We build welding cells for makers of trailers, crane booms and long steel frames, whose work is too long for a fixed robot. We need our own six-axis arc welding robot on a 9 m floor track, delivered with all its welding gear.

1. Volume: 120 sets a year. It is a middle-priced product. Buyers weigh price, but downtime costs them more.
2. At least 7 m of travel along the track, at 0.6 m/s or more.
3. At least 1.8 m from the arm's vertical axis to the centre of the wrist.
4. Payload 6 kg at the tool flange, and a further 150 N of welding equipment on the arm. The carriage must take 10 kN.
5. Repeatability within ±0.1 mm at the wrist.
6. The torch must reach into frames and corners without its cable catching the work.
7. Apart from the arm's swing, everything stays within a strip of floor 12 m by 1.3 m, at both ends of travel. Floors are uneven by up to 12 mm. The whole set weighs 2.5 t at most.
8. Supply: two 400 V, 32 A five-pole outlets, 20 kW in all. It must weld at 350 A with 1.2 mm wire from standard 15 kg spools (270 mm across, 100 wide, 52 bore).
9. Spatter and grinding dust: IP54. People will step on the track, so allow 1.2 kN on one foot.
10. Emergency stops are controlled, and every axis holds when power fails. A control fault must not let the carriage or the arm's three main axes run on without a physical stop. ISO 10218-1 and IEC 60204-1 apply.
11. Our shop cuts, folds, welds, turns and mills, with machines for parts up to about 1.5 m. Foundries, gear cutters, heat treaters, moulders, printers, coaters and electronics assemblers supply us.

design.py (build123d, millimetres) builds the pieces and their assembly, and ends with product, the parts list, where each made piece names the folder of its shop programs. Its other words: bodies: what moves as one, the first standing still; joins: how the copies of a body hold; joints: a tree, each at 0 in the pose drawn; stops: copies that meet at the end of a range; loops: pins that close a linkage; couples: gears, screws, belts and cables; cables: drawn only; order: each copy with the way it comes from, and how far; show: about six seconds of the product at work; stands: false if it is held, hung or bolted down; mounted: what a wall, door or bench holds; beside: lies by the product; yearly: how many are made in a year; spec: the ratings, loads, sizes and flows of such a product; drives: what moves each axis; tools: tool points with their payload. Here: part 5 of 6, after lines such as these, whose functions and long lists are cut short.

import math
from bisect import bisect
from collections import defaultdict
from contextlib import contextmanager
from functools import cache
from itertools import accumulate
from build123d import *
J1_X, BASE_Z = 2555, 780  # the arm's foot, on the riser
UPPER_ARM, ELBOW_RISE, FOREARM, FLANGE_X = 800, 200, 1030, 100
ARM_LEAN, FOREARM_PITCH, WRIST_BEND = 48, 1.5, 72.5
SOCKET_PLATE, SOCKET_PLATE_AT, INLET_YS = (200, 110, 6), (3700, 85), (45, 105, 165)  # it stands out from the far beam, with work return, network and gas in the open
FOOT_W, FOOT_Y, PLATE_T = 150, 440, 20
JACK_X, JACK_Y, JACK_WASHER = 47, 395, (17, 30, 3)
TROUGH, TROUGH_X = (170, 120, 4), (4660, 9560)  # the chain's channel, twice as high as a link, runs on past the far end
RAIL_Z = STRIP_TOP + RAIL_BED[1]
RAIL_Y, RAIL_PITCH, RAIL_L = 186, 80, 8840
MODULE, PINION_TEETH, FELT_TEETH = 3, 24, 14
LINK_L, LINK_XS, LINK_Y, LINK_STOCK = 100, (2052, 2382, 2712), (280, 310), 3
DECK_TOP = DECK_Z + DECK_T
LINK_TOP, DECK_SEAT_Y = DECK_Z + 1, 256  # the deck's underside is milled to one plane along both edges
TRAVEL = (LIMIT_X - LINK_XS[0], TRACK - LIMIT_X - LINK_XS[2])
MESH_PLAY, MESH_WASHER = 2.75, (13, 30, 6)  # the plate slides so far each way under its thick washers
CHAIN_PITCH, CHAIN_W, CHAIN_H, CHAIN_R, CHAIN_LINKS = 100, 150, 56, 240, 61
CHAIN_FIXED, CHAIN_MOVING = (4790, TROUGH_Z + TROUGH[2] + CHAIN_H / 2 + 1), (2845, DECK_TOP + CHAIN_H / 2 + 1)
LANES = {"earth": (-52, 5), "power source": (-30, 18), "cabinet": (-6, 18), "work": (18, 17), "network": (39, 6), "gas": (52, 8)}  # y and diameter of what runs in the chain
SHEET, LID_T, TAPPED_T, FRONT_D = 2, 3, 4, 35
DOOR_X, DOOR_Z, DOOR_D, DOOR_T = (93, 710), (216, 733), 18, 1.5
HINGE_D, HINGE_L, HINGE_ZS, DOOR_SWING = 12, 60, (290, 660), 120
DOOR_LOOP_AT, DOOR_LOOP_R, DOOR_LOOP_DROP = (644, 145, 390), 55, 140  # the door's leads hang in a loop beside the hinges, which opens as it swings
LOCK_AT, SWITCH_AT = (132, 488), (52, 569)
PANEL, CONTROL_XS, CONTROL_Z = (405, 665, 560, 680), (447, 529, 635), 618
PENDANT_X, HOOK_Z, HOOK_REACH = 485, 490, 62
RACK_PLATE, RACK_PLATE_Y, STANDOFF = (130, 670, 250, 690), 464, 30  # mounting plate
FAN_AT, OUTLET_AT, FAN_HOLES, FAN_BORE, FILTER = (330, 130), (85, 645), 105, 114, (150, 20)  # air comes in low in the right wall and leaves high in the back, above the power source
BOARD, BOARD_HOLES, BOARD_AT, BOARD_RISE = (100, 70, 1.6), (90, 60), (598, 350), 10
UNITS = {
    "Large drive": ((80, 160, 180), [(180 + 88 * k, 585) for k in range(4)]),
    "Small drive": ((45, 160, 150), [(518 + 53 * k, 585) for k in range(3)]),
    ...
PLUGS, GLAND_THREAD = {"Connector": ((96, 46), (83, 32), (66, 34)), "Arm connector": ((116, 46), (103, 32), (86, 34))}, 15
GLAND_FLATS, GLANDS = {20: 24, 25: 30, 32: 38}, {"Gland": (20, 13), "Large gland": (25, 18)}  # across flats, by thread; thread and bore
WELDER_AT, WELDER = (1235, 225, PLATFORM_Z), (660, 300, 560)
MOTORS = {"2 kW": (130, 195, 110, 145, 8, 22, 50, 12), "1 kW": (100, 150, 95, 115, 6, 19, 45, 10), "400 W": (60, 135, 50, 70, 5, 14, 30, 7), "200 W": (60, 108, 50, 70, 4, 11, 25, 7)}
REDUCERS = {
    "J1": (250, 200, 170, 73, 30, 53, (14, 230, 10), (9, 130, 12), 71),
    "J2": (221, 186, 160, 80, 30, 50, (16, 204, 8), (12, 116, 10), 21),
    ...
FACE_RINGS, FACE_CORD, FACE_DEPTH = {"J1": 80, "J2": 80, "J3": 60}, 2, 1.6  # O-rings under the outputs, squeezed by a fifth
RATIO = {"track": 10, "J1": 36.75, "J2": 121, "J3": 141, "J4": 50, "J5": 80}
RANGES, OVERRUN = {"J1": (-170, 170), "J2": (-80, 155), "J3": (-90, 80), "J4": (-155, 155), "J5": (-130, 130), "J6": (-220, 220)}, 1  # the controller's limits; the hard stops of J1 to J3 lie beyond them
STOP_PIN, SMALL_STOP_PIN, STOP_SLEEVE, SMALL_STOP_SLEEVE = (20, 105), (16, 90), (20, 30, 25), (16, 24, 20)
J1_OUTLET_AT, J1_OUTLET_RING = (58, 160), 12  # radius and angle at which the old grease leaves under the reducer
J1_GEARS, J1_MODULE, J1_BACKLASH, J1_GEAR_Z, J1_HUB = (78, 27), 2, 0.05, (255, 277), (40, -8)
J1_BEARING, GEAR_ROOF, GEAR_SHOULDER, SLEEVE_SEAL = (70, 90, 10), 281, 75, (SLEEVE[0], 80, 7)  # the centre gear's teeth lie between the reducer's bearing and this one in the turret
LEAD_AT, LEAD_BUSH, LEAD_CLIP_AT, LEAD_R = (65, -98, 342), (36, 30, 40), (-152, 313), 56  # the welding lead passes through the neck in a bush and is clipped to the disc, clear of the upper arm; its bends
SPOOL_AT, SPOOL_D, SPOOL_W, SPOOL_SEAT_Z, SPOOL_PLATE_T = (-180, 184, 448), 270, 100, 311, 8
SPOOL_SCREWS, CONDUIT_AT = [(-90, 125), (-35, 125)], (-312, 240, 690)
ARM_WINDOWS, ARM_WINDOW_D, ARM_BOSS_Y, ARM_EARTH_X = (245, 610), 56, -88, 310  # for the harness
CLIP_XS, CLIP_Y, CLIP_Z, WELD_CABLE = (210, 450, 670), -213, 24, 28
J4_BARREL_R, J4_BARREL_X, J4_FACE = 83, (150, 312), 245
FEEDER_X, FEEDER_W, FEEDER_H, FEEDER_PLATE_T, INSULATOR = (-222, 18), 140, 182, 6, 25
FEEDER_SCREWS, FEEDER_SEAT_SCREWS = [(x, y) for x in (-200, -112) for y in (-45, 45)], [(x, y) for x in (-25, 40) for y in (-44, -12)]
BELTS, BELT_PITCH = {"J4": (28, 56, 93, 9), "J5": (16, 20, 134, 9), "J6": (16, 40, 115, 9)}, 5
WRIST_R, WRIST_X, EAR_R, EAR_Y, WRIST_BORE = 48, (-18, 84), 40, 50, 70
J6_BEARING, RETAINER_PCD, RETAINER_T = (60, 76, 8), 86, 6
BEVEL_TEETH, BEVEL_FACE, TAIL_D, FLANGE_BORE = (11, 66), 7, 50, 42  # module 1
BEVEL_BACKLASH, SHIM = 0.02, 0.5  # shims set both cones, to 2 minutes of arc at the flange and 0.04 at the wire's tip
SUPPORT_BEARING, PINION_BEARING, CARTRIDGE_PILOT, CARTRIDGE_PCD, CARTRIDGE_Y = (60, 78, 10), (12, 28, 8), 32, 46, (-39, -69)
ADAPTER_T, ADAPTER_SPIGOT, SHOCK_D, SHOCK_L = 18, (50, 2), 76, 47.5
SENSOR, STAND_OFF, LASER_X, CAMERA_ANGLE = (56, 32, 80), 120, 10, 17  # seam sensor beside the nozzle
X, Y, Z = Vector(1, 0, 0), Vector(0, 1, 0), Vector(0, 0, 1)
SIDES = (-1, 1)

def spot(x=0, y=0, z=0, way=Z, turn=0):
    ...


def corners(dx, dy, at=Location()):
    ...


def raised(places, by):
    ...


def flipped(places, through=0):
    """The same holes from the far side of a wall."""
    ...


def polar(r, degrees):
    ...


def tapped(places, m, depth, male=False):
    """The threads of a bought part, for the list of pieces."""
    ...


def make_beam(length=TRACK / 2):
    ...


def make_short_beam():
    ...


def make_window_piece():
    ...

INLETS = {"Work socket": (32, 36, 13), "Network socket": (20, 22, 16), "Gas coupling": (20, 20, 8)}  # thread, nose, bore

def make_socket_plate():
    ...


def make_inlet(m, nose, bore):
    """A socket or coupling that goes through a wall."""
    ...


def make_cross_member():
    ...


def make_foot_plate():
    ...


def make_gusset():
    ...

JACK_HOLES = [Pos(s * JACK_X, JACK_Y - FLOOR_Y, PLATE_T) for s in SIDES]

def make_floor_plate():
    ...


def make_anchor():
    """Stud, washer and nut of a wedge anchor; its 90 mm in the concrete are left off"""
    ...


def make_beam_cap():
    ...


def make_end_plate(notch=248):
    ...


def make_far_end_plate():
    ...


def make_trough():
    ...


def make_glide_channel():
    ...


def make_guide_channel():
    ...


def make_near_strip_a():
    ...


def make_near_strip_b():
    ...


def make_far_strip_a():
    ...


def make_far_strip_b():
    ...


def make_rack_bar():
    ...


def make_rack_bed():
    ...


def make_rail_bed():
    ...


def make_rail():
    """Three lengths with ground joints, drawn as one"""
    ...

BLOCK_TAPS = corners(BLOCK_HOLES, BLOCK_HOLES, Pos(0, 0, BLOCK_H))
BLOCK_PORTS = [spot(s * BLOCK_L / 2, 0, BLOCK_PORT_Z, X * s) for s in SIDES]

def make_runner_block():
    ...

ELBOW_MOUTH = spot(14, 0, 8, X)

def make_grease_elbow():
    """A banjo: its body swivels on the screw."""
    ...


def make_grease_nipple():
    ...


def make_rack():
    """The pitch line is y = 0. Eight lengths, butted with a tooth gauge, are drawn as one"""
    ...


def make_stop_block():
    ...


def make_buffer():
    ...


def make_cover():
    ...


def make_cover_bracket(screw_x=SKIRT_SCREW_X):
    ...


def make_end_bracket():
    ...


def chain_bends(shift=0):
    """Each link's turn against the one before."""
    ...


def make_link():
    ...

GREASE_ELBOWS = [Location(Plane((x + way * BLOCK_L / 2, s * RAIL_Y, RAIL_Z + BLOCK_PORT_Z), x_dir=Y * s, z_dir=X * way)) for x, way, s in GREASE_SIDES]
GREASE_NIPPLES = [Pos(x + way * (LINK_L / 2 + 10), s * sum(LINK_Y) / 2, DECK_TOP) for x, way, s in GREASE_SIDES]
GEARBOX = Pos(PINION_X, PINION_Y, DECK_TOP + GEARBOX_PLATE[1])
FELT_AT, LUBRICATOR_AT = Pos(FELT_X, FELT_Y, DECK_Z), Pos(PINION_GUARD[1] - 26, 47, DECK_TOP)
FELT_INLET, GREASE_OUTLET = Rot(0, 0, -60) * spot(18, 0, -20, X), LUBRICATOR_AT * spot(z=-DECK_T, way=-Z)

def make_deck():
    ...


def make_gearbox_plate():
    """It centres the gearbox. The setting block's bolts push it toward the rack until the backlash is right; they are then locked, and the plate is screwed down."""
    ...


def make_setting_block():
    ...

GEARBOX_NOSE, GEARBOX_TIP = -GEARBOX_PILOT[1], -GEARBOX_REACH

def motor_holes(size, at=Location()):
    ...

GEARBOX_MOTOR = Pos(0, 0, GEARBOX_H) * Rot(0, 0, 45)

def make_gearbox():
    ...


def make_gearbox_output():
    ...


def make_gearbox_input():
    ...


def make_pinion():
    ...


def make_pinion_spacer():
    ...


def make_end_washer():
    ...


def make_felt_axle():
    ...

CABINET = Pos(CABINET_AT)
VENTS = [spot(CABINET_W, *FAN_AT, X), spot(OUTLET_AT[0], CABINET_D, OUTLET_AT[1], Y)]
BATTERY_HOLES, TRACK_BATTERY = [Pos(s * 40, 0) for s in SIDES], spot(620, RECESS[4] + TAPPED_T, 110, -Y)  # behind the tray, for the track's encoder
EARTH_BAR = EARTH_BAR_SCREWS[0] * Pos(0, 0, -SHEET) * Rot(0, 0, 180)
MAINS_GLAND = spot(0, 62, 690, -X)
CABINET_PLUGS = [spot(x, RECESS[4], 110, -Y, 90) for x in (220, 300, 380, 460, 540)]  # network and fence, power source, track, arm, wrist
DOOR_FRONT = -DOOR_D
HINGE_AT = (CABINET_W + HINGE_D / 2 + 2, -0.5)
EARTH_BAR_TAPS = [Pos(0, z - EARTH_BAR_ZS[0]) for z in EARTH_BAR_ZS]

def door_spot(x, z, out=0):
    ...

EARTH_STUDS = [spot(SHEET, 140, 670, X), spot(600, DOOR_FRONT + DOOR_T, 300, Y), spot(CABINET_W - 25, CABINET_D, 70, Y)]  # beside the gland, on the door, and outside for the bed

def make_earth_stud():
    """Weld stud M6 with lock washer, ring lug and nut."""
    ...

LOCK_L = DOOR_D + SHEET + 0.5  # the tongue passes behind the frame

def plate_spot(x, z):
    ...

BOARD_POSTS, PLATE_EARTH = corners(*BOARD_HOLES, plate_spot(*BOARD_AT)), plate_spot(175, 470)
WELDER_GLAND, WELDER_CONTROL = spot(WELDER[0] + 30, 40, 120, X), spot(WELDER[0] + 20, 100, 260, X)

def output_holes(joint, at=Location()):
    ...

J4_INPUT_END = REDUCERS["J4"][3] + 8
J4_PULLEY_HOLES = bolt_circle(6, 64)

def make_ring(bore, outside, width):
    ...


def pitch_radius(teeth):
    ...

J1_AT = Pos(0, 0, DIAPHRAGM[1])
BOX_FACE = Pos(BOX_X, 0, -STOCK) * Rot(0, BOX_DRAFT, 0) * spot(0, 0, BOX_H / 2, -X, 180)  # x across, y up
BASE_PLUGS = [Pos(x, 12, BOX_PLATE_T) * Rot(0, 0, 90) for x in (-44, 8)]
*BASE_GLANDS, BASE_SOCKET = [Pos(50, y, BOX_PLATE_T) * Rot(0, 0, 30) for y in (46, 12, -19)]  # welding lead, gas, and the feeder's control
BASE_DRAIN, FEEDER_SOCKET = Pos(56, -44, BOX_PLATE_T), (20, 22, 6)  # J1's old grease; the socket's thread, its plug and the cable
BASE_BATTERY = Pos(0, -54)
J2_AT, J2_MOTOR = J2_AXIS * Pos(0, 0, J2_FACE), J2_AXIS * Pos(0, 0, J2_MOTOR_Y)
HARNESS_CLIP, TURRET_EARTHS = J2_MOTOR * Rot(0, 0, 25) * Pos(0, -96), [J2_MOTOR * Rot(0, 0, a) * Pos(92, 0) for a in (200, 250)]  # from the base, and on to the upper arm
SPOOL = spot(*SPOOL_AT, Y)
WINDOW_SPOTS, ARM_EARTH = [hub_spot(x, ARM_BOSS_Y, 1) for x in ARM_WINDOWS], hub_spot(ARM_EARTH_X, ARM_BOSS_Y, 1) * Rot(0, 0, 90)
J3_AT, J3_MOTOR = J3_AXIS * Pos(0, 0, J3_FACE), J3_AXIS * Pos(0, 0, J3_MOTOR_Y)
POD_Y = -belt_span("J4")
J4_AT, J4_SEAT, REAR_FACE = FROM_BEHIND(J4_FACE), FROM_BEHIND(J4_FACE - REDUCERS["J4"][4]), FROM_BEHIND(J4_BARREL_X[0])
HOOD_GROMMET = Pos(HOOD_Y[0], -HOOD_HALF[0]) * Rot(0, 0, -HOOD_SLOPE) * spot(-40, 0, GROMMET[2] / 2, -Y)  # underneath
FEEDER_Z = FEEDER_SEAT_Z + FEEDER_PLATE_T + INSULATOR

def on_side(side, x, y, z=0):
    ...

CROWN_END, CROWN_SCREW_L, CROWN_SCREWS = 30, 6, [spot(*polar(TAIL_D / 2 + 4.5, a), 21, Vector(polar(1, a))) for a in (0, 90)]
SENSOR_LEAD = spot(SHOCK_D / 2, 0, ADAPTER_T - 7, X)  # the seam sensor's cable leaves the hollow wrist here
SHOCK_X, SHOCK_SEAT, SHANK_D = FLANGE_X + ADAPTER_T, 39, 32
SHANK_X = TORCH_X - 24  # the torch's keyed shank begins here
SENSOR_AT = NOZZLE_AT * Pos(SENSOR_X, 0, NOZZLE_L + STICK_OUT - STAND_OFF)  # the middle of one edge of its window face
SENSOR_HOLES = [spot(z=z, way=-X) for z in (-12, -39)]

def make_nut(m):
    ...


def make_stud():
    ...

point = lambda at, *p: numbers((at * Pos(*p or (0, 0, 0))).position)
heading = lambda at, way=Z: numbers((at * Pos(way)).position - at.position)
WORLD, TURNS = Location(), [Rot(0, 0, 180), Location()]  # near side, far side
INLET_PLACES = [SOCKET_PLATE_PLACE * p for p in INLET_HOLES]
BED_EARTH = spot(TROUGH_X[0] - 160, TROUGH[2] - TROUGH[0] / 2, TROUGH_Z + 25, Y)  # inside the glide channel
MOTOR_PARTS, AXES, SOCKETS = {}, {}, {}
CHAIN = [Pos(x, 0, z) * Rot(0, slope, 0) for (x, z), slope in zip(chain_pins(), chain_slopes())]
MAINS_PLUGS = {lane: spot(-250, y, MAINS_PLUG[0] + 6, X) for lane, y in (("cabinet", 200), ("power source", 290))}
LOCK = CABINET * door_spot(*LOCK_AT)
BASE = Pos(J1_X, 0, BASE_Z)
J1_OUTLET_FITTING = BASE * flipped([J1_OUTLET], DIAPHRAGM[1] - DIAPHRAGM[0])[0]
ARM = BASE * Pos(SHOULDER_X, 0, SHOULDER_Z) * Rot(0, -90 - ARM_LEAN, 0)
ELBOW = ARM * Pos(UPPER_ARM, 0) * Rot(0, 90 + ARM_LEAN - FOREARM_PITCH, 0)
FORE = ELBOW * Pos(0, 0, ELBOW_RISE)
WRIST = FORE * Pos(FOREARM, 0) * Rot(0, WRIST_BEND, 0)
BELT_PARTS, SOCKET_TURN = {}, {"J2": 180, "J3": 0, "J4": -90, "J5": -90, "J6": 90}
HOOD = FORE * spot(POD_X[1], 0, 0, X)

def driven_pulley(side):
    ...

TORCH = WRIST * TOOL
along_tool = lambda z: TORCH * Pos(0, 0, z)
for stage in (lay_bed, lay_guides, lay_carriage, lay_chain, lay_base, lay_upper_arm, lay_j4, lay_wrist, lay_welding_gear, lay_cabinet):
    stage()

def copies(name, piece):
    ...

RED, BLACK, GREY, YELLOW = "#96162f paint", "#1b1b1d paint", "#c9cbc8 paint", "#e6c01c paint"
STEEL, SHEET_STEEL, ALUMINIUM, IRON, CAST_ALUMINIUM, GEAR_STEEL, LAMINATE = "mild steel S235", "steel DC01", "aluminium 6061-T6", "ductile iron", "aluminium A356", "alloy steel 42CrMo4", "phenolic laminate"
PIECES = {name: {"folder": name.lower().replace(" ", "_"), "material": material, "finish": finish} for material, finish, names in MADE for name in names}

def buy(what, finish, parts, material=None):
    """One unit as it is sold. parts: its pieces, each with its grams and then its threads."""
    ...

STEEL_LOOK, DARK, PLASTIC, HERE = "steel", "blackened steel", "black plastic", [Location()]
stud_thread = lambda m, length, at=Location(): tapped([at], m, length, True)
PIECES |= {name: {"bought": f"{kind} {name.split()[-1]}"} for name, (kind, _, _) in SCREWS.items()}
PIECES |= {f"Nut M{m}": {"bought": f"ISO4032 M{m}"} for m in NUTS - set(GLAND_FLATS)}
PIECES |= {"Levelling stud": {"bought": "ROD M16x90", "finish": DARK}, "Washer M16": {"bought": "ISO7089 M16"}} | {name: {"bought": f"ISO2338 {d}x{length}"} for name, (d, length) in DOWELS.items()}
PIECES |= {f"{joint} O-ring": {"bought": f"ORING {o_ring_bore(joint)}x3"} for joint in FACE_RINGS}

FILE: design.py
PIECES |= {f"O-ring {bore}": {"bought": f"ORING {bore}x{FACE_CORD}"} for bore in (*FACE_RINGS.values(), J1_OUTLET_RING)}
PIECES["Floor plate"]["threads"] = tapped(JACK_HOLES, 16, PLATE_T)
for m in GLAND_FLATS:
    buy(f"gland lock nut M{m}x1.5", STEEL_LOOK, {f"Nut M{m}": (m * m // 50, tapped(raised(HERE, 5), m, 5))})
buy("wedge anchor M16x150 with nut and washer", "zinc steel", {"Anchor": (130,)})
buy("profile rail guide size 30 with three runner blocks", STEEL_LOOK, {"Rail": (39550,), "Runner block": (900, tapped(BLOCK_TAPS, 8, 10), tapped(BLOCK_PORTS, 6, 8))})
buy("casting resin for guide seats, steel-filled epoxy", "dark grey plastic", {"Rail bed": (2400,), "Rack bed": (1900,)}, "resin")
buy("banjo elbow M6 for 6 mm tube", "brass", {"Grease elbow": (12, stud_thread(6, 6))})
buy("grease nipple DIN 71412 M10", "zinc steel", {"Grease nipple": (7, stud_thread(10, 6))})
buy("bulkhead fitting M10 for 6 mm tube, with cap", "brass", {"Drain coupling": (22, stud_thread(10, 6))})
buy("gear rack module 3, 29 x 29, induction hardened", DARK, {"Rack": (47000,)})
buy("thick washer DIN 7349 for M12, 13 x 30 x 6", "zinc steel", {"Thick washer": (27,)})
buy("rubber buffer 50 x 50, M10", "black rubber", {"Buffer": (130, stud_thread(10, 28))})
buy("planetary gearbox 140, 10:1, for 9 kN across its shaft", "aluminium", {"Gearbox": (9500, tapped(motor_holes("2 kW", GEARBOX_MOTOR), 8, 18)), "Gearbox output": (6500, tapped([spot(z=GEARBOX_TIP, way=-Z)], 16, 36)), "Gearbox input": (700,)})
buy("felt lubricating pinion module 3 on its axle", STEEL_LOOK, {"Felt axle": (140, stud_thread(10, 15, spot(way=-Z))), "Felt wheel": (12,)})
PIECES["Felt wheel"] |= {"finish": "grey felt", "material": "felt"}
buy("grease cartridge 125 ml", "dark grey plastic", {"Lubricator": (260, stud_thread(10, 12))})
buy("drag chain 56 x 150, R240, with dividers, and end brackets with cable clamps", PLASTIC, {"Chain link": (260,), "Chain fixed end": (200,), "Chain moving end": (200,), "Chain pin": (5,)}, "PA6-GF30")
for size, grams in (("2 kW", (8200, 2400)), ("1 kW", (4000, 1150)), ("400 W", (1400, 380)), ("200 W", (1050, 290))):
    shaft_end = [tapped([spot(z=-MOTORS[size][6], way=-Z)], 6, 16)] * (MOTORS[size][5] > 14)
    buy(f"AC servo motor {size} {400 if 'kW' in size else 230} V with 24 V brake and absolute encoder", BLACK, {f"Motor {size}": grams[:1], f"Rotor {size}": (grams[1], *shaft_end)})
PIECES["J1 motor"] = PIECES["Motor 2 kW"] | {"finish": "aluminium"}
for joint, what, inner, grams in (("J1", "hollow cycloidal reducer 100C", "centre gear", (9500, 8500, 3300)), ("J2", "cycloidal reducer 125N", "input gear", (6800, 6700, 400)), ("J3", "cycloidal reducer 42N", "input gear", (3050, 2950, 350)),
                                  ("J4", "strain wave reducer 146 x 57 with a bore of 56", "wave generator", (1400, 1300, 500)), ("J5", "flat strain wave reducer 17", "wave generator", (200, 300, 130))):
    m = REDUCERS[joint][7][2]
    buy(f"{what}, {RATIO[joint]}:1", DARK, {f"{joint} reducer case": grams[:1], f"{joint} reducer output": (grams[1], tapped(flipped(output_holes(joint)), m, 2 * m + 2)), f"{joint} {inner}": grams[2:]})
PIECES["J4 wave generator"]["threads"] = tapped(raised(J4_PULLEY_HOLES, J4_INPUT_END), 3, 8)
for name, what, grams in (("J1 bearing", "ball bearing 6814", 67), ("J4 bearing", "ball bearing 6820-2RS", 155), ("J6 bearing", "crossed roller bearing 60 x 76 x 8", 45), ("J5 bearing", "ball bearing 6812-2RS", 52), ("Pinion bearing", "ball bearing 6001-2RS", 11)):
    buy(what, STEEL_LOOK, {f"{name} outer ring": (grams,), f"{name} inner ring": (grams,)})
SEALS = {"Sleeve seal": SLEEVE_SEAL, "Input seal": (35, 52, 7), "Tail seal": (TAIL_D, 58, 4), "Flange seal": (J6_BEARING[0] + 4, 72, 4)}
for name, (bore, outside, width) in SEALS.items():
    buy(f"shaft seal {bore} x {outside} x {width} NBR", "black rubber", {name: (outside * width // 25,)}, "rubber NBR")
for joint, (_, _, teeth, width) in BELTS.items():
    buy(f"timing belt HTD {teeth * BELT_PITCH}-5M-{width}", "black rubber", {f"{joint} belt": (teeth // 5,)}, "rubber CR")
# Bore, belt and flanges. The driven pulleys have none outside: a belt is laid round the motor's pulley, and then slides on from the side.
PULLEYS = {16: (11, 9, SIDES), 20: (11, 9, SIDES[:1]), 28: (14, 9, SIDES), 40: (PINION_BEARING[0], 9, SIDES[:1])}
for teeth, (bore, width, flanges) in PULLEYS.items():
    buy(f"timing pulley HTD 5M, {teeth} teeth, bore {bore}, {'two flanges' if flanges == SIDES else 'one flange'}", "aluminium", {f"Pulley {teeth}": (teeth * teeth // 17, tapped([spot(-pitch_radius(teeth), 0, 0, -X)], 4, pitch_radius(teeth) - bore / 2))})
buy("bevel gear pair module 1, 11:66, hardened, ground and matched for 0.02 backlash", STEEL_LOOK, {"Bevel pinion": (55,), "Crown wheel": (190, tapped(raised(CROWN_SCREWS, 1), 4, 5.5))})
RINGS = {"Spacer ring": (12, 16, 5), "Pinion shim": (12, 16, SHIM), "Crown shim": (72, 76, SHIM)}
for name, (bore, outside, width) in RINGS.items():
    buy(f"{'spacer ring' if width > SHIM else 'pack of shim rings'} {bore} x {outside} x {width}", STEEL_LOOK, {name: (round((outside ** 2 - bore ** 2) * width / 165, 1),)})
buy("screw plug M8", DARK, {"Grease plug": (5, stud_thread(8, 8))})
buy("P-clip 29 mm", BLACK, {"Cable clip": (30,)})
buy("rubber edge bush 56 x 48 x 16", "black rubber", {"Window bush": (16,)}, "rubber EPDM")
buy("rubber cable bush 36 x 30 x 40", "black rubber", {"Lead bush": (17,)}, "rubber EPDM")
for name, size, grams in (("Stop sleeve", STOP_SLEEVE, 12), ("Small stop sleeve", SMALL_STOP_SLEEVE, 6)):
    buy("polyurethane bush {} x {} x {}, 95 Shore A".format(*size), "black rubber", {name: (grams,)}, "rubber PU")
buy("grommet 14 x 7 for a wall of 3", "black rubber", {"Grommet": (2,)}, "rubber EPDM")
buy("rubber cable bush 8.5 x 4 x 15", "black rubber", {"Cable bush": (1,)}, "rubber EPDM")
buy("push-in fitting M10 for 6 mm tube", "brass", {"Push-in fitting": (12, stud_thread(10, 10))})
buy("ring lug M4 with toothed washer", "copper", {"Earth lug": (2,)})
for name, what, finish in zip(INLETS, ("insulated welding socket 50-70, 500 A", "bulkhead socket for network and fence circuit, 17 pins", "bulkhead quick coupling for shielding gas, self-closing"), ("brass", STEEL_LOOK, "brass")):
    buy(what, finish, {name: (INLETS[name][0] ** 2 // 5, stud_thread(INLETS[name][0], GLAND_THREAD))})
buy("heavy-duty connector 10 B, keyed, with 6 power contacts 690 V 40 A and 12 signal contacts", "dark grey paint", {"Connector": (330,)})
buy("heavy-duty connector 16 B, keyed, with four modules: 9 power contacts 690 V 40 A, 12 of 10 A and 25 signal contacts", "dark grey paint", {"Arm connector": (460,)})
buy("bulkhead socket M20 with plug, 7 pins, 10 A", STEEL_LOOK, {"Feeder socket": (70, stud_thread(FEEDER_SOCKET[0], GLAND_THREAD))})
for name, (m, bore) in GLANDS.items():
    buy(f"cable gland M{m}x1.5", PLASTIC, {name: (bore + 1, stud_thread(m, GLAND_THREAD))})
buy("encoder battery pack 3.6 V with fuse and diodes, in its holder", PLASTIC, {"Battery pack": (130, tapped(BATTERY_HOLES, 4, 9))})
buy("wire feeder, four rolls, 24 V 100 W, with gas valve", BLACK, {"Feeder": (5800, tapped([spot(*p, 0, -Z) for p in FEEDER_SCREWS], 8, 16))})
buy("stand-off insulator 25 mm, M8", "dark red plastic", {"Insulator": (45, stud_thread(8, 12, spot(z=INSULATOR, way=-Z)), tapped(flipped(HERE), 8, 13))})
buy("spool hub with friction brake and nut", PLASTIC, {"Spool spindle": (300, stud_thread(16, 26)), "Spool drum": (220, stud_thread(40, 16, Pos(0, 0, SPOOL_W + 24))), "Spool nut": (40, tapped(raised(HERE, 16), 40, 16))})
buy("spool of 1.2 mm welding wire, 15 kg", PLASTIC, {"Spool": (700,), "Wire": (15000,)})
PIECES["Wire"]["finish"] = "copper"
buy("laser seam sensor 24 V 5 W, stand-off 120", BLACK, {"Seam sensor": (330, tapped(SENSOR_HOLES, 4, 8))})
buy("aluminium pipe clamp DIN 3015, 20 mm", "aluminium", {"Neck clamp": (55,)})
buy("torch shock sensor with 24 V switch", BLACK, {"Shock sensor": (620, tapped(raised(HERE, SHOCK_L), 40, 16))})
buy("MIG robot torch 350 A", PLASTIC, {"Torch mount": (320, stud_thread(40, 14)), "Torch neck": (880,), "Nozzle": (110,)})
PIECES["Nozzle"]["finish"], PIECES["Torch mount"]["finish"] = "chrome", "aluminium"
buy("MIG power source 400 V 350 A with its own switch, fuses and fan", BLACK, {"Welder": (48000,)})
buy("mains plug IEC 60309, 400 V 32 A, five poles", "red plastic", {"Mains plug 32 A": (270,)})
buy("earth stud M6 for welding, with ring lug, lock washer and nut", "copper", {"Earth stud": (11,)}, STEEL)
buy("plug for square tube 70 x 4", PLASTIC, {"Tube plug": (30,)})
buy("eye bolt DIN 580 M8", "zinc steel", {"Eye bolt": (60, stud_thread(8, 13))})
buy("fan 120 x 38, 24 V 7 W", PLASTIC, {"Fan": (300, tapped(corners(FAN_HOLES, FAN_HOLES), 4, 12))})
buy("filter grille 150 x 150, IP54, with mat", PLASTIC, {"Air filter": (160,)})
buy("door seal, self-adhesive hollow profile 10 x 19", "black rubber", {"Door seal": (110,)}, "rubber EPDM")
buy("earth bar 12 x 10 with its terminals", "brass", {"Earth bar": (120, tapped(EARTH_BAR_TAPS, 5, 10))})
buy("hexagon standoff M6x30", "zinc steel", {"Standoff": (14, tapped(raised(HERE, STANDOFF), 6, STANDOFF))})
buy("hexagon post M3x10, male and female", "brass", {"Board post": (2, stud_thread(3, 5), tapped(raised(HERE, BOARD_RISE), 3, 7))})
for name, what, finish in (("Main switch", "main switch 32 A, three poles, for a 22 mm hole", PLASTIC), ("Stop button", "emergency stop button 22 mm, two channels", "red plastic"), ("Lamp", "signal lamp 22 mm, 24 V LED", "white plastic"), ("Pendant socket", "pendant socket and plug, 19 pins", STEEL_LOOK)):
    buy(what, finish, {name: (70, stud_thread(22, 18)), f"{name} block": (45, tapped(HERE, 22, 19))})
    PIECES[f"{name} block"]["finish"] = "dark grey plastic"
for name, what, grams in (("Large drive", "servo drive 2 kW 3 x 400 V, 18 A peak, with 24 V control supply, safe torque off and built-in braking resistor", 2000), ("Small drive", "servo drive 400 W 230 V, 9 A peak, with 24 V control supply, safe torque off and built-in braking resistor", 950),
                          ("Breaker", "circuit breaker 25 A with residual-current trip, four poles", 480), ("Mains filter", "mains filter, three phases, 25 A", 1100), ("Contactor", "contactor 25 A, 24 V coil, with mirror contact", 480),
                          ("Safety relay", "configurable safety relay 24 V, two channels, with timed outputs and inputs for mode key, enabling switch and override", 350), ("Power supply", "power supply 24 V 20 A", 830),
                          ("Fuse block", "fuse terminal block 24 V, nine ways", 180), ("Controller", "robot motion controller 24 V 30 W", 1100)):
    buy(what, "dark grey plastic", {name: (grams,)})
buy("weld-on hinge 12 x 60 with stop, pin half", BLACK, {"Hinge pin": (38,)}, STEEL)
buy("weld-on hinge 12 x 60 with stop, socket half", BLACK, {"Hinge socket": (28,)}, STEEL)
buy("quarter-turn cabinet lock, wing locked by a key", "chrome", {"Lock body": (30, stud_thread(20, LOCK_L - 1)), "Lock wing": (28,), "Lock tongue": (18,)})
buy("teach pendant 24 V with stop button, enabling switch, mode key and override button", "dark grey plastic", {"Pendant": (1300,)})

# ======== Joints
def hinge(name, on, at, moves=None, **more):
    return {"name": name, "type": "hinge", "on": on, "moves": moves or name, "at": point(at), "axis": heading(at), **more}


def between(low, high, pose):
    return {"range": [low - pose, high - pose]}


CHAIN_BODIES = ["floor"] + [f"chain {k + 1}" for k in range(CHAIN_LINKS)]
JOINTS = [
    {"name": "track", "type": "slide", "on": "floor", "moves": "carriage", "at": [LINK_XS[1], RAIL_Y, RAIL_Z + 13], "axis": [1, 0, 0], "range": list(TRAVEL)},
    hinge("J1", "carriage", BASE * J1_AT, "turret", **between(*RANGES["J1"], 0)),
    hinge("J2", "turret", BASE * J2_AT, "upper arm", **between(*RANGES["J2"], -ARM_LEAN)),
    hinge("J3", "upper arm", ELBOW * J3_AT, "elbow", **between(*RANGES["J3"], ARM_LEAN - FOREARM_PITCH)),
    hinge("J4", "elbow", FORE * spot(J4_FACE, 0, 0, X), "forearm", **between(*RANGES["J4"], 0)),
    hinge("J5", "forearm", WRIST * on_side(1, 0, EAR_Y), "wrist", **between(*RANGES["J5"], WRIST_BEND)),
    hinge("J6", "wrist", along_tool(WRIST_X[1]), "flange", **between(*RANGES["J6"], 0)),
    *[hinge(name, body, at) for name, (body, at) in AXES.items()],
    hinge("track pinion", "carriage", GEARBOX),
    hinge("felt wheel", "carriage", FELT_AT),
    hinge("J1 centre gear", "turret", BASE * J1_AT),
    hinge("J4 input", "elbow", ELBOW * J4_AT),
    hinge("J5 input", "forearm", driven_pulley(1)),
    hinge("J6 input", "wrist", driven_pulley(-1)),
    hinge("spool", "turret", BASE * SPOOL, holds_by=["Spool drum-1", "Spool spindle-1"]),
    hinge("door", "carriage", CABINET * Pos(*HINGE_AT, HINGE_ZS[0]), range=[0, DOOR_SWING], after={"lock": 90}, holds_by="hand", lifts_off=True),
    hinge("lock", "door", LOCK, range=[0, 90], holds_by=["Lock wing-1", "Lock body-1"]),
    hinge(CHAIN_BODIES[1], "floor", CHAIN[0] * spot(way=Y), slack=True),
    *[hinge(moves, on, at * spot(way=Y), limp=True, **between(-26, 6, bend)) for on, moves, at, bend in list(zip(CHAIN_BODIES, CHAIN_BODIES[1:], CHAIN, chain_bends()))[1:]],
    hinge("chain pins", CHAIN_BODIES[-1], CHAIN[-1] * spot(CHAIN_PITCH, way=Y), limp=True, range=[-30, 30]),
]
geared = lambda follows, drive, ratio, a, b, **more: {"follows": follows, "drive": drive, "ratio": ratio, "between": [a + "-1", b + "-1"], **more}
COUPLES = [
    geared("track pinion", "track", 360 / (math.pi * MODULE * PINION_TEETH), "Pinion", "Rack"),
    geared("track rotor", "track pinion", RATIO["track"], "Gearbox input", "Gearbox output", unit=True),
    geared("felt wheel", "track", 360 / (math.pi * MODULE * FELT_TEETH), "Felt wheel", "Rack"),
    geared("J1 centre gear", "J1", -RATIO["J1"], "J1 centre gear", "J1 reducer output", unit=True),
    geared("J1 rotor", "J1 centre gear", -J1_GEARS[0] / J1_GEARS[1], "J1 pinion", "J1 centre gear"),
    geared("J2 rotor", "J2", RATIO["J2"], "J2 input gear", "J2 reducer output", unit=True),
    geared("J3 rotor", "J3", -RATIO["J3"], "J3 input gear", "J3 reducer output", unit=True),
    geared("J4 input", "J4", RATIO["J4"], "J4 wave generator", "J4 reducer output", unit=True),
    geared("J5 input", "J5", -RATIO["J5"], "J5 wave generator", "J5 reducer output", unit=True),
    geared("J6 input", "J6", -BEVEL_TEETH[1] / BEVEL_TEETH[0], "Bevel pinion", "Crown wheel"),
    *[{"follows": f"{joint} rotor", "drive": f"{joint} input", "between": pulleys, "belt": f"{joint} belt-1"} for joint, pulleys in BELT_PARTS.items()],
]
# At the joint: rated and peak torque (the lesser of motor and reducer), and speed, which asks 5000 rpm of a motor at most
RATINGS = {"track": (2500, 7500, 667), "J1": (810, 2430, 169), "J2": (920, 2770, 149), "J3": (360, 1029, 190), "J4": (70, 210, 294), "J5": (22, 43, 294), "J6": (7, 20, 427)}
DRIVES = [{"joint": joint, "by": MOTOR_PARTS[joint], "rated": rated, "peak": peak, "speed": speed, "brake": True, **({"with": "J5"} if joint == "J6" else {})} for joint, (rated, peak, speed) in RATINGS.items()]


def pose(track=0, **angles):
    """The drag chain follows the carriage."""
    return {"track": track, **angles, **{body: round(now - drawn, 2) for body, now, drawn in zip(CHAIN_BODIES[1:-12], chain_bends(track), chain_bends())}}


SHOW = [
    {"move": pose(J1=-90, J2=75, J3=-25, J4=20, J5=-25), "seconds": 1.5},
    *[{"move": pose(track), "seconds": 0.2, "steady": True} for track in range(CHAIN_PITCH, 1201, CHAIN_PITCH)],
    {"move": pose(1200, J1=90, J2=20, J3=-20, J4=-20, J5=-10, J6=-90), "seconds": 1.5},
]

# ======== Cables
# Supply: 400 V, three phases and neutral, through the drag chain: two leads of 5 x 6 mm2 from 32 A plugs, to the cabinet and to the power source.
# 400 V: gland, main switch, 25 A breaker, filter, two contactors in series, drives. One hybrid cable a motor holds its power, earth, brake and encoder leads.
# Large drives, 3 x 400 V, 6 A rated and 18 A peak: track, J1, J2 on 2.5 mm2 and J3 on 1.5 mm2. Small drives, 230 V, 9 A peak: J4, J5, J6 on 0.75 mm2.
# What an axis gives back as it brakes or sinks goes into its drive's own braking resistor: 60 ohms and 100 W in the large drives, 100 ohms and 40 W in the small ones.
# Each 16 B plug carries three motors: 9 phases on the 40 A contacts, 6 brake leads on those of 10 A and 12 encoder leads on the signal contacts; the wrist's also the seam sensor's 2 + 4 and the shock switch's 2.
# Earth, 6 mm2: the core ends on a stud beside the gland; wires bond the door, the mounting plate, the earth bar, the bed, the turret and the upper arm, and the motors' earth cores bond elbow and fork.
# 24 V 20 A from the power supply, which is fed ahead of the contactors, each load behind a fuse of the fuse block: controller 1.3 A (2 A), safety relay 0.2 A (1 A), fan 0.3 A (1 A), lamp (0.5 A), pendant 0.5 A (1 A), seam sensor 0.2 A (0.5 A),
# the feed of the brake board, 4.3 A for seven brakes (6.3 A), and the control supply of the large drives, 3.2 A (5 A), and of the small ones, 1.5 A (3 A): bus and encoders stay alive with the servos off.
# Stop button, pendant, fence and the torch's shock switch (a pair in the seam sensor's cable) go to the safety relay, which stops in category 1. At once it cuts the power source's enable and has the controller brake all axes and hold them;
# after 0.5 s it cuts the brake board's supply; 0.15 s later, with the brakes closed, each of its two channels drops one contactor and one safe-torque-off input of every drive.
# It reads the contactors' mirror contacts before a restart. With the pendant's key at teach, the enabling switch stands in for the fence
# and the speed is held to 250 mm/s; the override button then bridges the shock switch, so that the torch can be backed off.
# The encoders keep their turns on 3.6 V packs: the one in the base is wired to both plugs, for J1 to J3 and J4 to J6, and the one in the cabinet to the track's plug.
# The feeder (24 V) and its gas valve are run, through a socket of their own on the base, by the power source, which the controller leads by a bus cable.
# Welding current, 70 mm2 for 350 A at 60%: power source, feeder, torch, work; back by the socket beside the bed and the chain. Feeder and torch are insulated from the arm. Gas: coupling beside the bed, chain, J1, the feeder's valve, torch.
# From the base's plugs each cable is drawn in one run to its motor, without the plugs and ties on the way
def run(body, frame, *points, way=None):
    return [(body, (frame * Pos(p)).position, way and Vector(heading(frame, way)).normalized()) for p in points]


def out_of(body, at, by=30):
    return run(body, at, (0, 0, 0), (0, 0, by), way=Z)


def into(body, at, by=30):
    return run(body, at, (0, 0, by), (0, 0, 0), way=-Z)


def cable(d, *runs, finish="black rubber"):
    way = sum(runs, [])
    ahead = [(b - a) * (b - a).length for (_, a, _), (_, b, _) in zip(way, way[1:])]
    ways = [given or w.normalized() for (_, _, given), w in zip(way, (ahead[0], *map(Vector.add, ahead, ahead[1:]), ahead[-1]))]
    return {"d": d, "finish": finish, "through": [[body, [round(c, 1) for c in p], [round(c, 3) for c in w]] for (body, p, _), w in zip(way, ways)]}


def coil(body, frame, radius, turns, rise, start=0):
    """Hand-laid loops about z of the frame."""
    wander = lambda k: 1 + 0.2 * math.sin(k * 0.37 + start)
    return run(body, frame, *[Vector(*polar(radius * wander(k), start + 60 * k), rise * k / 6) + Vector(polar(radius / 5, 17 * k)) for k in range(round(6 * turns) + 1)])


def bends(body, frame, x, z, slope, *arcs):
    """Arcs of (radius, degrees) in the frame's xz plane, one after the other."""
    slanted = lambda angle: Vector(math.cos(math.radians(angle)), 0, math.sin(math.radians(angle)))
    way = run(body, frame, (x, 0, z), way=slanted(slope))
    for r, turn in arcs:
        for _ in range(2):
            dx, dz = polar(2 * r * abs(math.sin(math.radians(turn / 4))), slope + turn / 4)
            x, z, slope = x + dx, z + dz, slope + turn / 2
            way += run(body, frame, (x, 0, z), way=slanted(slope))
    return way


DECK_LANES = dict(zip(LANES, (210, 222, 241, 259.5, 272, 280)))


def through_chain(lane):
    """Round the chain from clamp to clamp, then past the riser and back along the deck."""
    (y, _), far = LANES[lane], DECK_LANES[lane]
    chain = [step for body, at in zip(CHAIN_BODIES[1:], CHAIN) for step in run(body, at, (CHAIN_PITCH / 2, y, 0))]
    return (run("floor", WORLD, (CHAIN_FIXED[0] - 45, y, CHAIN_FIXED[1]), way=X) + chain + run("carriage", WORLD, (CHAIN_MOVING[0] - 42, y, CHAIN_MOVING[1]), way=-X)
            + run("carriage", WORLD, (2738 + y / 4, y + 75, 440), way=Vector(-0.1, 1, 0.15)) + run("carriage", Pos(J1_X, 0), (*polar(far, 55), 436), way=Vector(*polar(1, 145), -0.1))
            + run("carriage", WORLD, (2500, far, 396), (2100, far, 396), way=-X))


def from_floor(lane):
    """Under the last foot before the trough, and up inside the glide channel."""
    return run("floor", WORLD, (4250, LANES[lane][0], 10), (4440, LANES[lane][0], 10), way=X) + run("floor", WORLD, (TROUGH_X[0], LANES[lane][0], CHAIN_FIXED[1]), way=X) + through_chain(lane)


def mains_lead(lane, *end):
    (y, d), k = LANES[lane], list(MAINS_PLUGS).index(lane)
    return cable(d, out_of("floor", MAINS_PLUGS[lane] * Rot(180, 0, 0), 30), coil("floor", Pos(-240, -90, 92), 165 - 25 * k, 5.3, -15, 160),
                 run("floor", WORLD, (60, y - 110, 10), (400, y, 10), (700, y, 10)), from_floor(lane), *end)


def from_inlet(k, lane):
    x, y, _ = INLET_PLACES[k].position
    return out_of("floor", INLET_PLACES[k] * Pos(0, 0, GLAND_THREAD - SOCKET_PLATE[2]), 25) + run("floor", WORLD, (x + 260, y - 60, 10), way=Vector(1, -0.8, 0)) + from_floor(lane)


def runner_grease(elbow, nipple):
    """Round under the cover's skirt, in the link's shadow."""
    x, y, z = (elbow * ELBOW_MOUTH).position
    side = Pos(x, 0) * Rot(0, 0, math.copysign(90, y))
    return cable(6, run("carriage", side, (abs(y), 0, z), way=X), bends("carriage", side, 218, z, 0, (18, -90), (18, 90)), bends("carriage", side, abs(nipple.position.Y) - 18, z - 36, 0, (18, 90)),
                 run("carriage", nipple, (0, 0, LINK_TOP - DECK_TOP - 16), way=Z), finish="clear")


def terminal(name, k=0, end=1, across=0):
    (_, h, d), middles = UNITS[name]
    return CABINET * plate_spot(*middles[k]) * Pos(across, end * h * 0.3, d)


def wire(d, start, end, *between, start_body="carriage"):
    return cable(d, out_of(start_body, start, 20 + 3 * d), *between, into("carriage", end, 20 + 3 * d))


def door_loop(k):
    """Down behind the door and up again in the cabinet, the leads side by side."""
    at, r = CABINET * Pos(DOOR_LOOP_AT) * Pos(6 * k, 0), DOOR_LOOP_R
    return run("door", at, (0, -r, DOOR_LOOP_DROP), (0, -r, 0), way=-Z) + run("carriage", at, (0, 0, -r), way=Y) + run("carriage", at, (0, r, 0), way=Z)


def to_sleeve(plug, x, y):
    """From a plug or gland of the base up through the middle of J1."""
    return out_of("carriage", BASE * BOX_FACE * plug * Rot(180, 0, 0) * Pos(0, 0, 16)) + run("carriage", BASE, (x - 65, y, 70 - x / 2), way=X) + run("carriage", BASE, (x, y, 135), way=Z) + run("turret", BASE, (x, y, 330), way=Z)


def j2_loop(u=0, v=0):
    """From the clip on the turret the harness makes a loop that unrolls as J2 turns."""
    return (run("turret", BASE * HARNESS_CLIP, (0, u - CLIP_Z, WELD_CABLE / 2 + 2.5 + v), way=X)
            + run("turret", BASE, (275 - u, 20 + v, 590 + u), (255 - u, 5 + v, 665 - u), (140, v, 690 - u), (30, -15 + v, 650 - u)))


def up_the_arm(plug, k):
    """The harness runs inside the upper arm from window to window, and hangs in a second loop for J3."""
    u, v = polar(8, 72 * k)
    return (to_sleeve(plug * Pos(u, v), 13 + u, v - 3) + run("turret", BASE, (18 + u, v - 4, 455), (60 + u, 26 + v, 570 - u)) + j2_loop(u, v)
            + run("upper arm", ARM, (ARM_WINDOWS[0] - 4 + u, -75, v), (ARM_WINDOWS[0] + 15 + u, -130 + u, v), (345, -150 + u, v), (510, -145 + u, v), (ARM_WINDOWS[1] - 15 - u, -128 + u, v), (ARM_WINDOWS[1] + 4 - u, -65, v))
            + run("elbow", ELBOW, (165 + u, 5 + v, -165), (250 + u, 45 + v, -140 - u), (265 + u, 65 + v, -50)))


def through_j4(plug, k, angle):
    """Beside the torch cable through the reducer, then along the tube's wall."""
    (u, v), wall = polar(19.5, angle), polar(38, angle)
    return (up_the_arm(plug, k) + run("elbow", ELBOW, (175, 75 + u / 2, 10 + v / 2), (100 + v / 2, 72 + u / 2, 105), (92, 28 + u, 190 + v), (150, u, 200 + v), (240, u, 200 + v))
            + run("forearm", FORE, (340, *wall), (590, *wall), (650, *polar(35, angle)), way=X))


def to_wrist_motor(joint):
    """An angled plug, under the window in the fork's floor."""
    body, at = SOCKETS[joint]
    x, y, _ = (FORE.inverse() * at).position
    return run(body, FORE, (x - 22, y, -8), way=X) + into(body, at, 8)


def into_wrist(y=0):
    """Under the motors, up between the fork's beams and over into the flange's tail, in bends of LOOP_R."""
    (back, up), low = polar(1 - WRIST_X[0], WRIST_BEND), -10
    top_x, top_z = FOREARM - back - LOOP_R * math.sin(math.radians(WRIST_BEND)), up + LOOP_R * (1 - math.cos(math.radians(WRIST_BEND)))
    climb = math.acos(1 - (top_z - low) / (2 * LOOP_R))
    return bends("forearm", FORE * Pos(0, y), top_x - 2 * LOOP_R * math.sin(climb), low, 0, (LOOP_R, math.degrees(climb)), (LOOP_R, -math.degrees(climb)), (LOOP_R, -WRIST_BEND))[:-1]


# The torch cable is cut 108 longer than the straight way, which J5 needs at 130 degrees for bends of three diameters. As drawn, what is to spare lies in two slow turns in the forearm tube; as J5 straightens, the rest bows out between the fork's beams.
LOOP_R, helix = 75, lambda t: Vector(240 + 480 * t, *polar(22 * math.sin(math.pi * t), 720 * t))
SLACK = [step for k in range(25) for step in run("forearm", FORE, helix(k / 24), way=helix((k + 0.1) / 24) - helix((k - 0.1) / 24))]


def to_base(entry, u, v, *via):
    return run("carriage", WORLD, (1960, 440 + 2 * u, 440 + 2 * v), (2070, 290 + 2 * u, 590), *via) + into("carriage", BASE * BOX_FACE * entry, 50)


def through_neck(x0, y0, u, v):
    """From the top of J1's sleeve in three quarters of a turn, which take up J1's twist, then through the bush and the clip on the disc."""
    (x1, y1, z1), (clip_y, seat_z) = LEAD_AT, LEAD_CLIP_AT
    loop = lambda t: Vector(x0 + (x1 + u - x0) * (1 - math.cos(math.pi * t)) / 2, y0 + LEAD_R, z1 + v + LEAD_R) + Vector(0, *polar(LEAD_R, 180 - 270 * t))
    return ([step for k in range(7) for step in run("turret", BASE, loop(k / 6), way=loop((k + 0.1) / 6) - loop((k - 0.1) / 6))]
            + run("turret", BASE, (x1 + u, y1 + 14, z1 + v), *[(x1 + u, y, seat_z + WELD_CABLE / 2 + 2.5 + v) for y in (clip_y, clip_y - 50)], way=-Y))


def weld_lead(d, start, entry, u, v, end):
    """Welding current, gas and feeder control: through J1 and the turret's neck, round the shoulder's front, then clipped along the outside of the upper arm. Without a start, it begins at a socket of the base."""
    inside, y = to_sleeve(entry, u - 7, 13 - v), CLIP_Y - WELD_CABLE / 2 - 2.5 + v
    return cable(d, start or inside[:1], inside[1:], through_neck(u - 7, 13 - v, u, v),
                 run("turret", BASE, (127, -264 + u, 334 + v), way=Vector(1, 0, 0.15)), run("turret", BASE, (206 + u / 2, -262 + u / 2, 362 + v), way=Vector(1, 0.05, 0.8)), run("turret", BASE, (238 + u, y - 24, 434), way=Vector(-0.1, 0.15, 1)),
                 run("upper arm", ARM, (10, y - 14, -42 + u), (130, y - 6, u - 8)), run("upper arm", ARM, *[(x, y, u) for x in (*CLIP_XS, CLIP_XS[-1] + 15)], way=X), run("elbow", ELBOW, (75 + u, -236 + v, 5), (135 + u, -200 + v, 70), (138 + u, -110, 128 + v)), into("elbow", end, 25))


welder_socket = lambda y, z: Pos(WELDER_AT) * spot(-4, y, z, -X)
along_platform = lambda y, z=406: run("carriage", WORLD, (1960, y, z), (1300, y, z), way=-X)


DRIVE_OF = {"track": ("Large drive", 0), "J1": ("Large drive", 1), "J2": ("Large drive", 2), "J3": ("Large drive", 3), "J4": ("Small drive", 0), "J5": ("Small drive", 1), "J6": ("Small drive", 2)}
MOTOR_CABLE = {"track": 12, "J1": 12, "J2": 12, "J3": 10, "J4": 7, "J5": 7, "J6": 7}
behind = lambda at, by: at * Pos(0, 0, -by) * Rot(180, 0, 0)
inside_plug, outside_plug = [CABINET * behind(p, 16) for p in CABINET_PLUGS], [CABINET * p * Pos(0, 0, 62) for p in CABINET_PLUGS]
door_block = [CABINET * behind(door_spot(x, CONTROL_Z), 52 + DOOR_T) for x in CONTROL_XS]
switch_block, board_at = CABINET * behind(spot(SWITCH_AT[0], 0, SWITCH_AT[1], -Y), 52 + SHEET), CABINET * plate_spot(*BOARD_AT) * Pos(0, 0, BOARD_RISE + BOARD[2] + 9)
round_cabinet = lambda k: run("carriage", WORLD, (1790 + 15 * k, -505 - 20 * k, 450), (1925, -525 - 15 * k, 330 + 30 * k), (2005 + 20 * k, -440, 350 + 30 * k), (2015 + 20 * k, -300, 420))
earth = [CABINET * p * Pos(0, 0, 14) for p in EARTH_STUDS]
lug_end = spot(18, 0, 2.5, X)
sensor_back = spot(z=-SENSOR[2], way=-Z)
feeder_at = lambda x, y, z, way=X: ELBOW * spot(x, y, z, way)
battery_lead = lambda pack, plug, s: cable(2, out_of("carriage", behind(pack, 68) * Pos(14 * s, -6), 12), into("carriage", plug * Pos(20 + 4 * s, 0), 25), finish=f"{'black' if s < 0 else 'red'} plastic")
EARTH = "green plastic"
CABLES = [
    mains_lead("cabinet", along_platform(417), run("carriage", WORLD, (1185, 330, 412), (1190, 120, 440), (1205, 10, 545), (1205, -150, 770), (1130, -290, 970)), into("carriage", CABINET * MAINS_GLAND, 30),
               run("carriage", CABINET * MAINS_GLAND, (0, 0, -GLAND_THREAD), way=-Z)),
    cable(10, out_of("carriage", CABINET * behind(MAINS_GLAND, GLAND_THREAD), 15), run("carriage", CABINET, (75, 110, 650)), into("carriage", switch_block * Pos(0, 10))),
    mains_lead("power source", into("carriage", Pos(WELDER_AT) * WELDER_GLAND, 30)),

    cable(17, from_inlet(0, "work"), along_platform(437), run("carriage", WORLD, (1150, 370, 425), (1105, 240, 460)), into("carriage", welder_socket(-70, 70), 45)),
    cable(6, from_inlet(1, "network"), along_platform(451, 400), run("carriage", WORLD, (1200, 370, 400), (1178, 0, 400), (1180, -390, 400), (1230, -470, 402), (1380, -480, 440)), into("carriage", outside_plug[0], 40)),
    cable(5, out_of("floor", BED_EARTH * Pos(0, 0, 14), 5), run("floor", WORLD, (4580, LANES["earth"][0], 153), way=X), through_chain("earth"), run("carriage", WORLD, (1975, 190, 410), (1935, 140, 450)), into("carriage", earth[2], 25), finish=EARTH),
    cable(6, out_of("carriage", GREASE_OUTLET * Pos(0, 0, 16), 20), run("carriage", WORLD, (2262, 33, 300), (2249, 31, 318)), into("carriage", FELT_AT * FELT_INLET, 4), finish="clear"),  # grease for the rack
    *[runner_grease(elbow, nipple) for elbow, nipple in zip(GREASE_ELBOWS, GREASE_NIPPLES)],
    cable(6, out_of("carriage", J1_OUTLET_FITTING * Pos(0, 0, 16), 20), into("carriage", BASE * BOX_FACE * behind(BASE_DRAIN, 22), 40), finish="clear"),  # J1's old grease
    wire(10, switch_block * Pos(0, -10), terminal("Breaker")),
    wire(10, terminal("Breaker", 0, -1), terminal("Mains filter", 0, -1)),
    wire(10, terminal("Mains filter"), terminal("Contactor")),
    wire(10, terminal("Contactor", 0, -1), terminal("Contactor", 1, -1)),
    wire(6, terminal("Mains filter", 0, 1, 8), terminal("Power supply")),
    cable(5, out_of("carriage", CABINET * behind(MAINS_GLAND, GLAND_THREAD) * Pos(0, 8), 25), into("carriage", earth[0], 25), finish=EARTH),
    cable(5, out_of("carriage", earth[0]), run("carriage", CABINET, (250, 150, 480), (620, 140, 330)), into("door", earth[1], 50), finish=EARTH),
    cable(5, out_of("carriage", earth[0]), run("carriage", CABINET, (110, 330, 520)), into("carriage", CABINET * PLATE_EARTH * lug_end, 20), finish=EARTH),
    cable(5, out_of("carriage", earth[0]), run("carriage", CABINET, (80, 160, 480)), into("carriage", CABINET * behind(EARTH_BAR * Pos(0, 85), 10), 25), finish=EARTH),
    cable(5, to_sleeve(BASE_PLUGS[0], 4, -22), run("turret", BASE, (2, -22, 440), (15, 5, 505)), into("turret", BASE * TURRET_EARTHS[0] * lug_end, 15), finish=EARTH),
    cable(5, out_of("turret", BASE * TURRET_EARTHS[1] * lug_end, 5), j2_loop(), into("upper arm", ARM * ARM_EARTH * lug_end, 15), finish=EARTH),
    *[wire(7, terminal("Contactor", 1), terminal(*drive), run("carriage", CABINET, (UNITS[drive[0]][1][drive[1]][0] - 12, 235, 470))) for drive in DRIVE_OF.values()],
    *[wire(4, terminal("Controller"), terminal(*drive, 1, 8)) for drive in DRIVE_OF.values()],
    *[wire(4, terminal("Safety relay", 0, 1, 8), terminal(*drive, 1, -8)) for drive in DRIVE_OF.values()],  # safe torque off, two channels
    *[wire(MOTOR_CABLE[joint], terminal(*drive, -1), inside_plug[2 if joint == "track" else 3 if joint < "J4" else 4], run("carriage", CABINET, (UNITS[drive[0]][1][drive[1]][0], 215, 300))) for joint, drive in DRIVE_OF.items()],
    wire(6, terminal("Power supply", 0, -1), terminal("Fuse block", 0, -1), run("carriage", CABINET, (520, 270, 370))),
    *[wire(4, terminal("Fuse block", 0, 1, 6 * k - 18), end, run("carriage", CABINET, (560, 270, 400)))
      for k, end in enumerate((terminal("Controller", 0, -1), terminal("Safety relay", 0, -1), CABINET * behind(VENTS[0] * Pos(-40, 56), SHEET + 38), inside_plug[4]))],
    *[wire(4, terminal("Fuse block", 0, 1, 17 if size == "Large drive" else 21), terminal(size, k, -1, 10), run("carriage", CABINET, (600, 270, 470))) for size, k in DRIVE_OF.values()],  # control supply
    wire(4, terminal("Safety relay", 0, 1, -8), terminal("Controller", 0, 1, -8)),  # the call to stop
    *[wire(4, terminal("Safety relay"), terminal("Contactor", k, 1, 8)) for k in range(2)],  # coil and mirror contact
    wire(5, terminal("Safety relay"), board_at * Pos(-36, 11), run("carriage", CABINET, (450, 280, 385), (540, 290, 365))),
    wire(5, terminal("Controller", 0, -1, 8), board_at * Pos(0, -26)),  # a floating contact for each brake
    *[wire(6, board_at * Pos(18 * k - 36, 27), inside_plug[k + 1], run("carriage", CABINET, (500, 260, 250))) for k in (1, 2, 3)],
    *[wire(5, block, end, door_loop(k), start_body="door")
      for k, (block, end) in enumerate(zip(door_block + 2 * door_block[2:], (terminal("Safety relay"), terminal("Fuse block", 0, 1, 6), terminal("Controller"), terminal("Safety relay"), terminal("Fuse block", 0, 1, 12))))],
    *[wire(5, terminal(unit, 0, -1), inside_plug[k]) for unit in ("Controller", "Safety relay") for k in (0, 1, 4)],  # network and fence; bus and enable; seam sensor and shock switch
    cable(8, out_of("carriage", outside_plug[1], 40), run("carriage", WORLD, (1400, -500, 420), (1230, -468, 410), (1190, -380, 407), (1190, -100, 408), (1175, 120, 520)), into("carriage", welder_socket(0, 285), 45)),
    cable(12, out_of("carriage", outside_plug[2], 40), round_cabinet(0), run("carriage", WORLD, (2015, -120, 560), (2200, -40, 700), (2275, 90, 735)), into(*SOCKETS["track"], 50)),
    *[cable((22, 18)[k], out_of("carriage", outside_plug[k + 3], 15), round_cabinet(k + 1), run("carriage", WORLD, (2080, -150, 620)), into("carriage", BASE * BOX_FACE * BASE_PLUGS[k] * Pos(0, 0, 62), 60)) for k in (1, 0)],
    cable(8, out_of("door", CABINET * spot(CONTROL_XS[2], DOOR_FRONT - SHEET - 30, CONTROL_Z - 60, -Z), 60), coil("door", CABINET * door_spot(365, 285, 106), 175, 5, 6, 20), into("door", CABINET * spot(PENDANT_X, DOOR_FRONT - 56, HOOK_Z - 220, -Z), 50), finish="#a82438 plastic"),
    cable(MOTOR_CABLE["J1"], to_sleeve(BASE_PLUGS[0], -18, -5), run("turret", BASE, (-22, -5, 470), (-70, 10, 545), (-205, 8, 565), (-262, 3, 512)), into(*SOCKETS["J1"], 25)),
    cable(MOTOR_CABLE["J2"], to_sleeve(BASE_PLUGS[0], -8, -16), run("turret", BASE, (-8, -14, 420), (-6, 50, 486), (5, 135, 482)), into(*SOCKETS["J2"], 30)),
    cable(MOTOR_CABLE["J3"], up_the_arm(BASE_PLUGS[0], 4), run("elbow", ELBOW, (190, 95, -5)), into(*SOCKETS["J3"], 45)),
    cable(MOTOR_CABLE["J4"], up_the_arm(BASE_PLUGS[1], 3), run("elbow", ELBOW, (245, 20, 20), (222, -75, 55)), run("elbow", HOOD * HOOD_GROMMET, (0, 0, 30), (0, 0, -6), way=-Z), run("elbow", ELBOW, (230, POD_Y, 160), (285, POD_Y, 153)), into(*SOCKETS["J4"], 8)),
    *[cable(MOTOR_CABLE[joint], through_j4(BASE_PLUGS[1], k, angle), to_wrist_motor(joint)) for k, (joint, angle) in enumerate((("J5", 195), ("J6", -15)))],
    cable(4, through_j4(BASE_PLUGS[1], 2, -50), into_wrist(16), run("flange", TORCH, (16, 0, WRIST_X[0]), (15, 0, FLANGE_X - 4), way=Z), run("flange", along_tool(FLANGE_X) * SENSOR_LEAD, (0, 0, -8), way=Z),
          out_of("flange", along_tool(FLANGE_X) * SENSOR_LEAD, 4), run("flange", TORCH, (56, 4, 150), (36, 22, 235), (42, 62, 275)), into("flange", TORCH * SENSOR_AT * Pos(20, 0) * sensor_back, 15)),
    cable(3, out_of("flange", along_tool(SHOCK_X + 20) * Rot(0, 0, 25) * spot(SHOCK_D / 2, 0, 0, X), 4), run("flange", TORCH, (48, 22, 170), (36, 28, 235), (48, 66, 272)), into("flange", TORCH * SENSOR_AT * Pos(36, 0) * sensor_back, 15)),
    *[battery_lead(BASE * BOX_FACE * BASE_BATTERY, BASE * BOX_FACE * behind(plug, 16), s) for plug in BASE_PLUGS for s in SIDES],
    *[battery_lead(CABINET * TRACK_BATTERY, inside_plug[2], s) for s in SIDES],
    cable(24, out_of("elbow", feeder_at(FEEDER_X[1] + 24, 0, ELBOW_RISE), 120), SLACK, into_wrist(), run("flange", TORCH, (0, 0, WRIST_X[0] - 1), (0, 0, SHANK_X), way=Z)),
    weld_lead(17, out_of("carriage", welder_socket(70, 70), 20) + run("carriage", WORLD, (1150, 360, 455), (1190, 450, 425), (1320, 468, 406), (1800, 468, 406)) + to_base(BASE_GLANDS[0], -5.5, 0, (2085, 130, 830)), BASE_GLANDS[0], -5.5, 0, feeder_at(FEEDER_X[1] + 18, -45, FEEDER_Z + 28)),
    weld_lead(8, from_inlet(2, "gas") + run("carriage", WORLD, (2020, 260, 440), (2020, 215, 620), (2110, 60, 820)) + into("carriage", BASE * BOX_FACE * BASE_GLANDS[1], 70), BASE_GLANDS[1], 7.5, 4, feeder_at(FEEDER_X[1], -45, FEEDER_Z + 55)),
    cable(6, out_of("carriage", Pos(WELDER_AT) * WELDER_CONTROL, 50), to_base(BASE_SOCKET * Pos(0, 0, 12), 7, -4.5, (2060, 170, 780), (2085, 50, 850))),
    weld_lead(6, None, BASE_SOCKET * Pos(0, 0, 1), 7, -4.5, feeder_at(FEEDER_X[1], -20, FEEDER_Z + 28)),
    cable(9, out_of("turret", BASE * Pos(CONDUIT_AT) * Pos(0, 0, -GLAND_THREAD), 75), run("turret", WORLD, (2230, 290, 1680), (2230, 480, 1790), (2115, 660, 1825), (1865, 700, 1825)), run("elbow", WORLD, (1565, 420, 1825), (1475, 130, 1865), (1600, 30, 1940)), into("elbow", feeder_at(FEEDER_X[0] - 26, 30, ELBOW_RISE, -X), 120)),  # wire conduit, 2.1 m for the arm's whole reach
    cable(1.2, run("turret", BASE * SPOOL, (4 - SPOOL_D / 2, 0, 56), (4 - SPOOL_D / 2, -60, 56)), into("turret", BASE * behind(Pos(CONDUIT_AT), GLAND_THREAD)), finish="copper"),
]


if __name__ == "__main__":
    assembly = Compound(children=[
        *copies("Floor plate", make_floor_plate()),  # Floor plate
        *copies("Anchor", make_anchor()),  # Anchor
        *copies("Levelling stud", make_stud()),  # Levelling stud
        *copies("Nut M16", make_nut(16)),  # Nut M16
        *copies("Washer M16", make_ring(*JACK_WASHER)),  # Washer M16
        *copies("Foot plate", make_foot_plate()),  # Foot plate
        *copies("Beam", make_beam()),  # Beam
        *copies("Window piece", make_window_piece()),  # Window piece
        *copies("Short beam", make_short_beam()),  # Short beam
        *copies("Cross member", make_cross_member()),  # Cross member
        *copies("Gusset", make_gusset()),  # Gusset
        *copies("Beam cap", make_beam_cap()),  # Beam cap
        *copies("Near strip A", make_near_strip_a()),  # Near strip A
        *copies("Near strip B", make_near_strip_b()),  # Near strip B
        *copies("Far strip A", make_far_strip_a()),  # Far strip A
        *copies("Far strip B", make_far_strip_b()),  # Far strip B
        *copies("Rack bar", make_rack_bar()),  # Rack bar
        *copies("Socket plate", make_socket_plate()),  # Socket plate
        *copies("Trough", make_trough()),  # Trough
        *copies("Glide channel", make_glide_channel()),  # Glide channel
        *copies("Guide channel", make_guide_channel()),  # Guide channel
        *copies("Earth stud", make_earth_stud()),  # Earth stud
        *copies("Work socket", make_inlet(*INLETS["Work socket"])),  # Work socket
        *copies("Gas coupling", make_inlet(*INLETS["Gas coupling"])),  # Gas coupling
        *copies("Network socket", make_inlet(*INLETS["Network socket"])),  # Network socket
        *copies("Nut M20", make_nut(20)),  # Nut M20
        *copies("Nut M25", make_nut(25)),  # Nut M25
        *copies("Nut M32", make_nut(32)),  # Nut M32
        *copies("Rail bed", make_rail_bed()),  # Rail bed
        *copies("Rail", make_rail()),  # Rail
        *copies("Rack bed", make_rack_bed()),  # Rack bed
        *copies("Rack", make_rack()),  # Rack
        *copies("Cover bracket", make_cover_bracket()),  # Cover bracket
        *copies("End bracket", make_end_bracket()),  # End bracket
        *copies("Stop block", make_stop_block()),  # Stop block
        *copies("Buffer", make_buffer()),  # Buffer
        *copies("Cover", make_cover()),  # Cover
        *copies("Runner block", make_runner_block()),  # Runner block
        *copies("Link", make_link()),  # Link
        *copies("Grease elbow", make_grease_elbow()),  # Grease elbow
        *copies("End plate", make_end_plate()),  # End plate
        *copies("Far end plate", make_far_end_plate()),  # Far end plate
        *copies("Deck", make_deck()),  # Deck
        *copies("Grease nipple", make_grease_nipple()),  # Grease nipple
        *copies("Gearbox plate", make_gearbox_plate()),  # Gearbox plate
        *copies("Thick washer", make_ring(*MESH_WASHER)),  # Thick washer
        *copies("Setting block", make_setting_block()),  # Setting block
        *copies("Nut M10", make_nut(10)),  # Nut M10
        *copies("Gearbox", make_gearbox()),  # Gearbox
        *copies("Gearbox output", make_gearbox_output()),  # Gearbox output
        *copies("Gearbox input", make_gearbox_input()),  # Gearbox input
        *copies("Pinion spacer", make_pinion_spacer()),  # Pinion spacer
        *copies("Pinion", make_pinion()),  # Pinion
        *copies("End washer", make_end_washer()),  # End washer
        *copies("Felt axle", make_felt_axle()),  # Felt axle
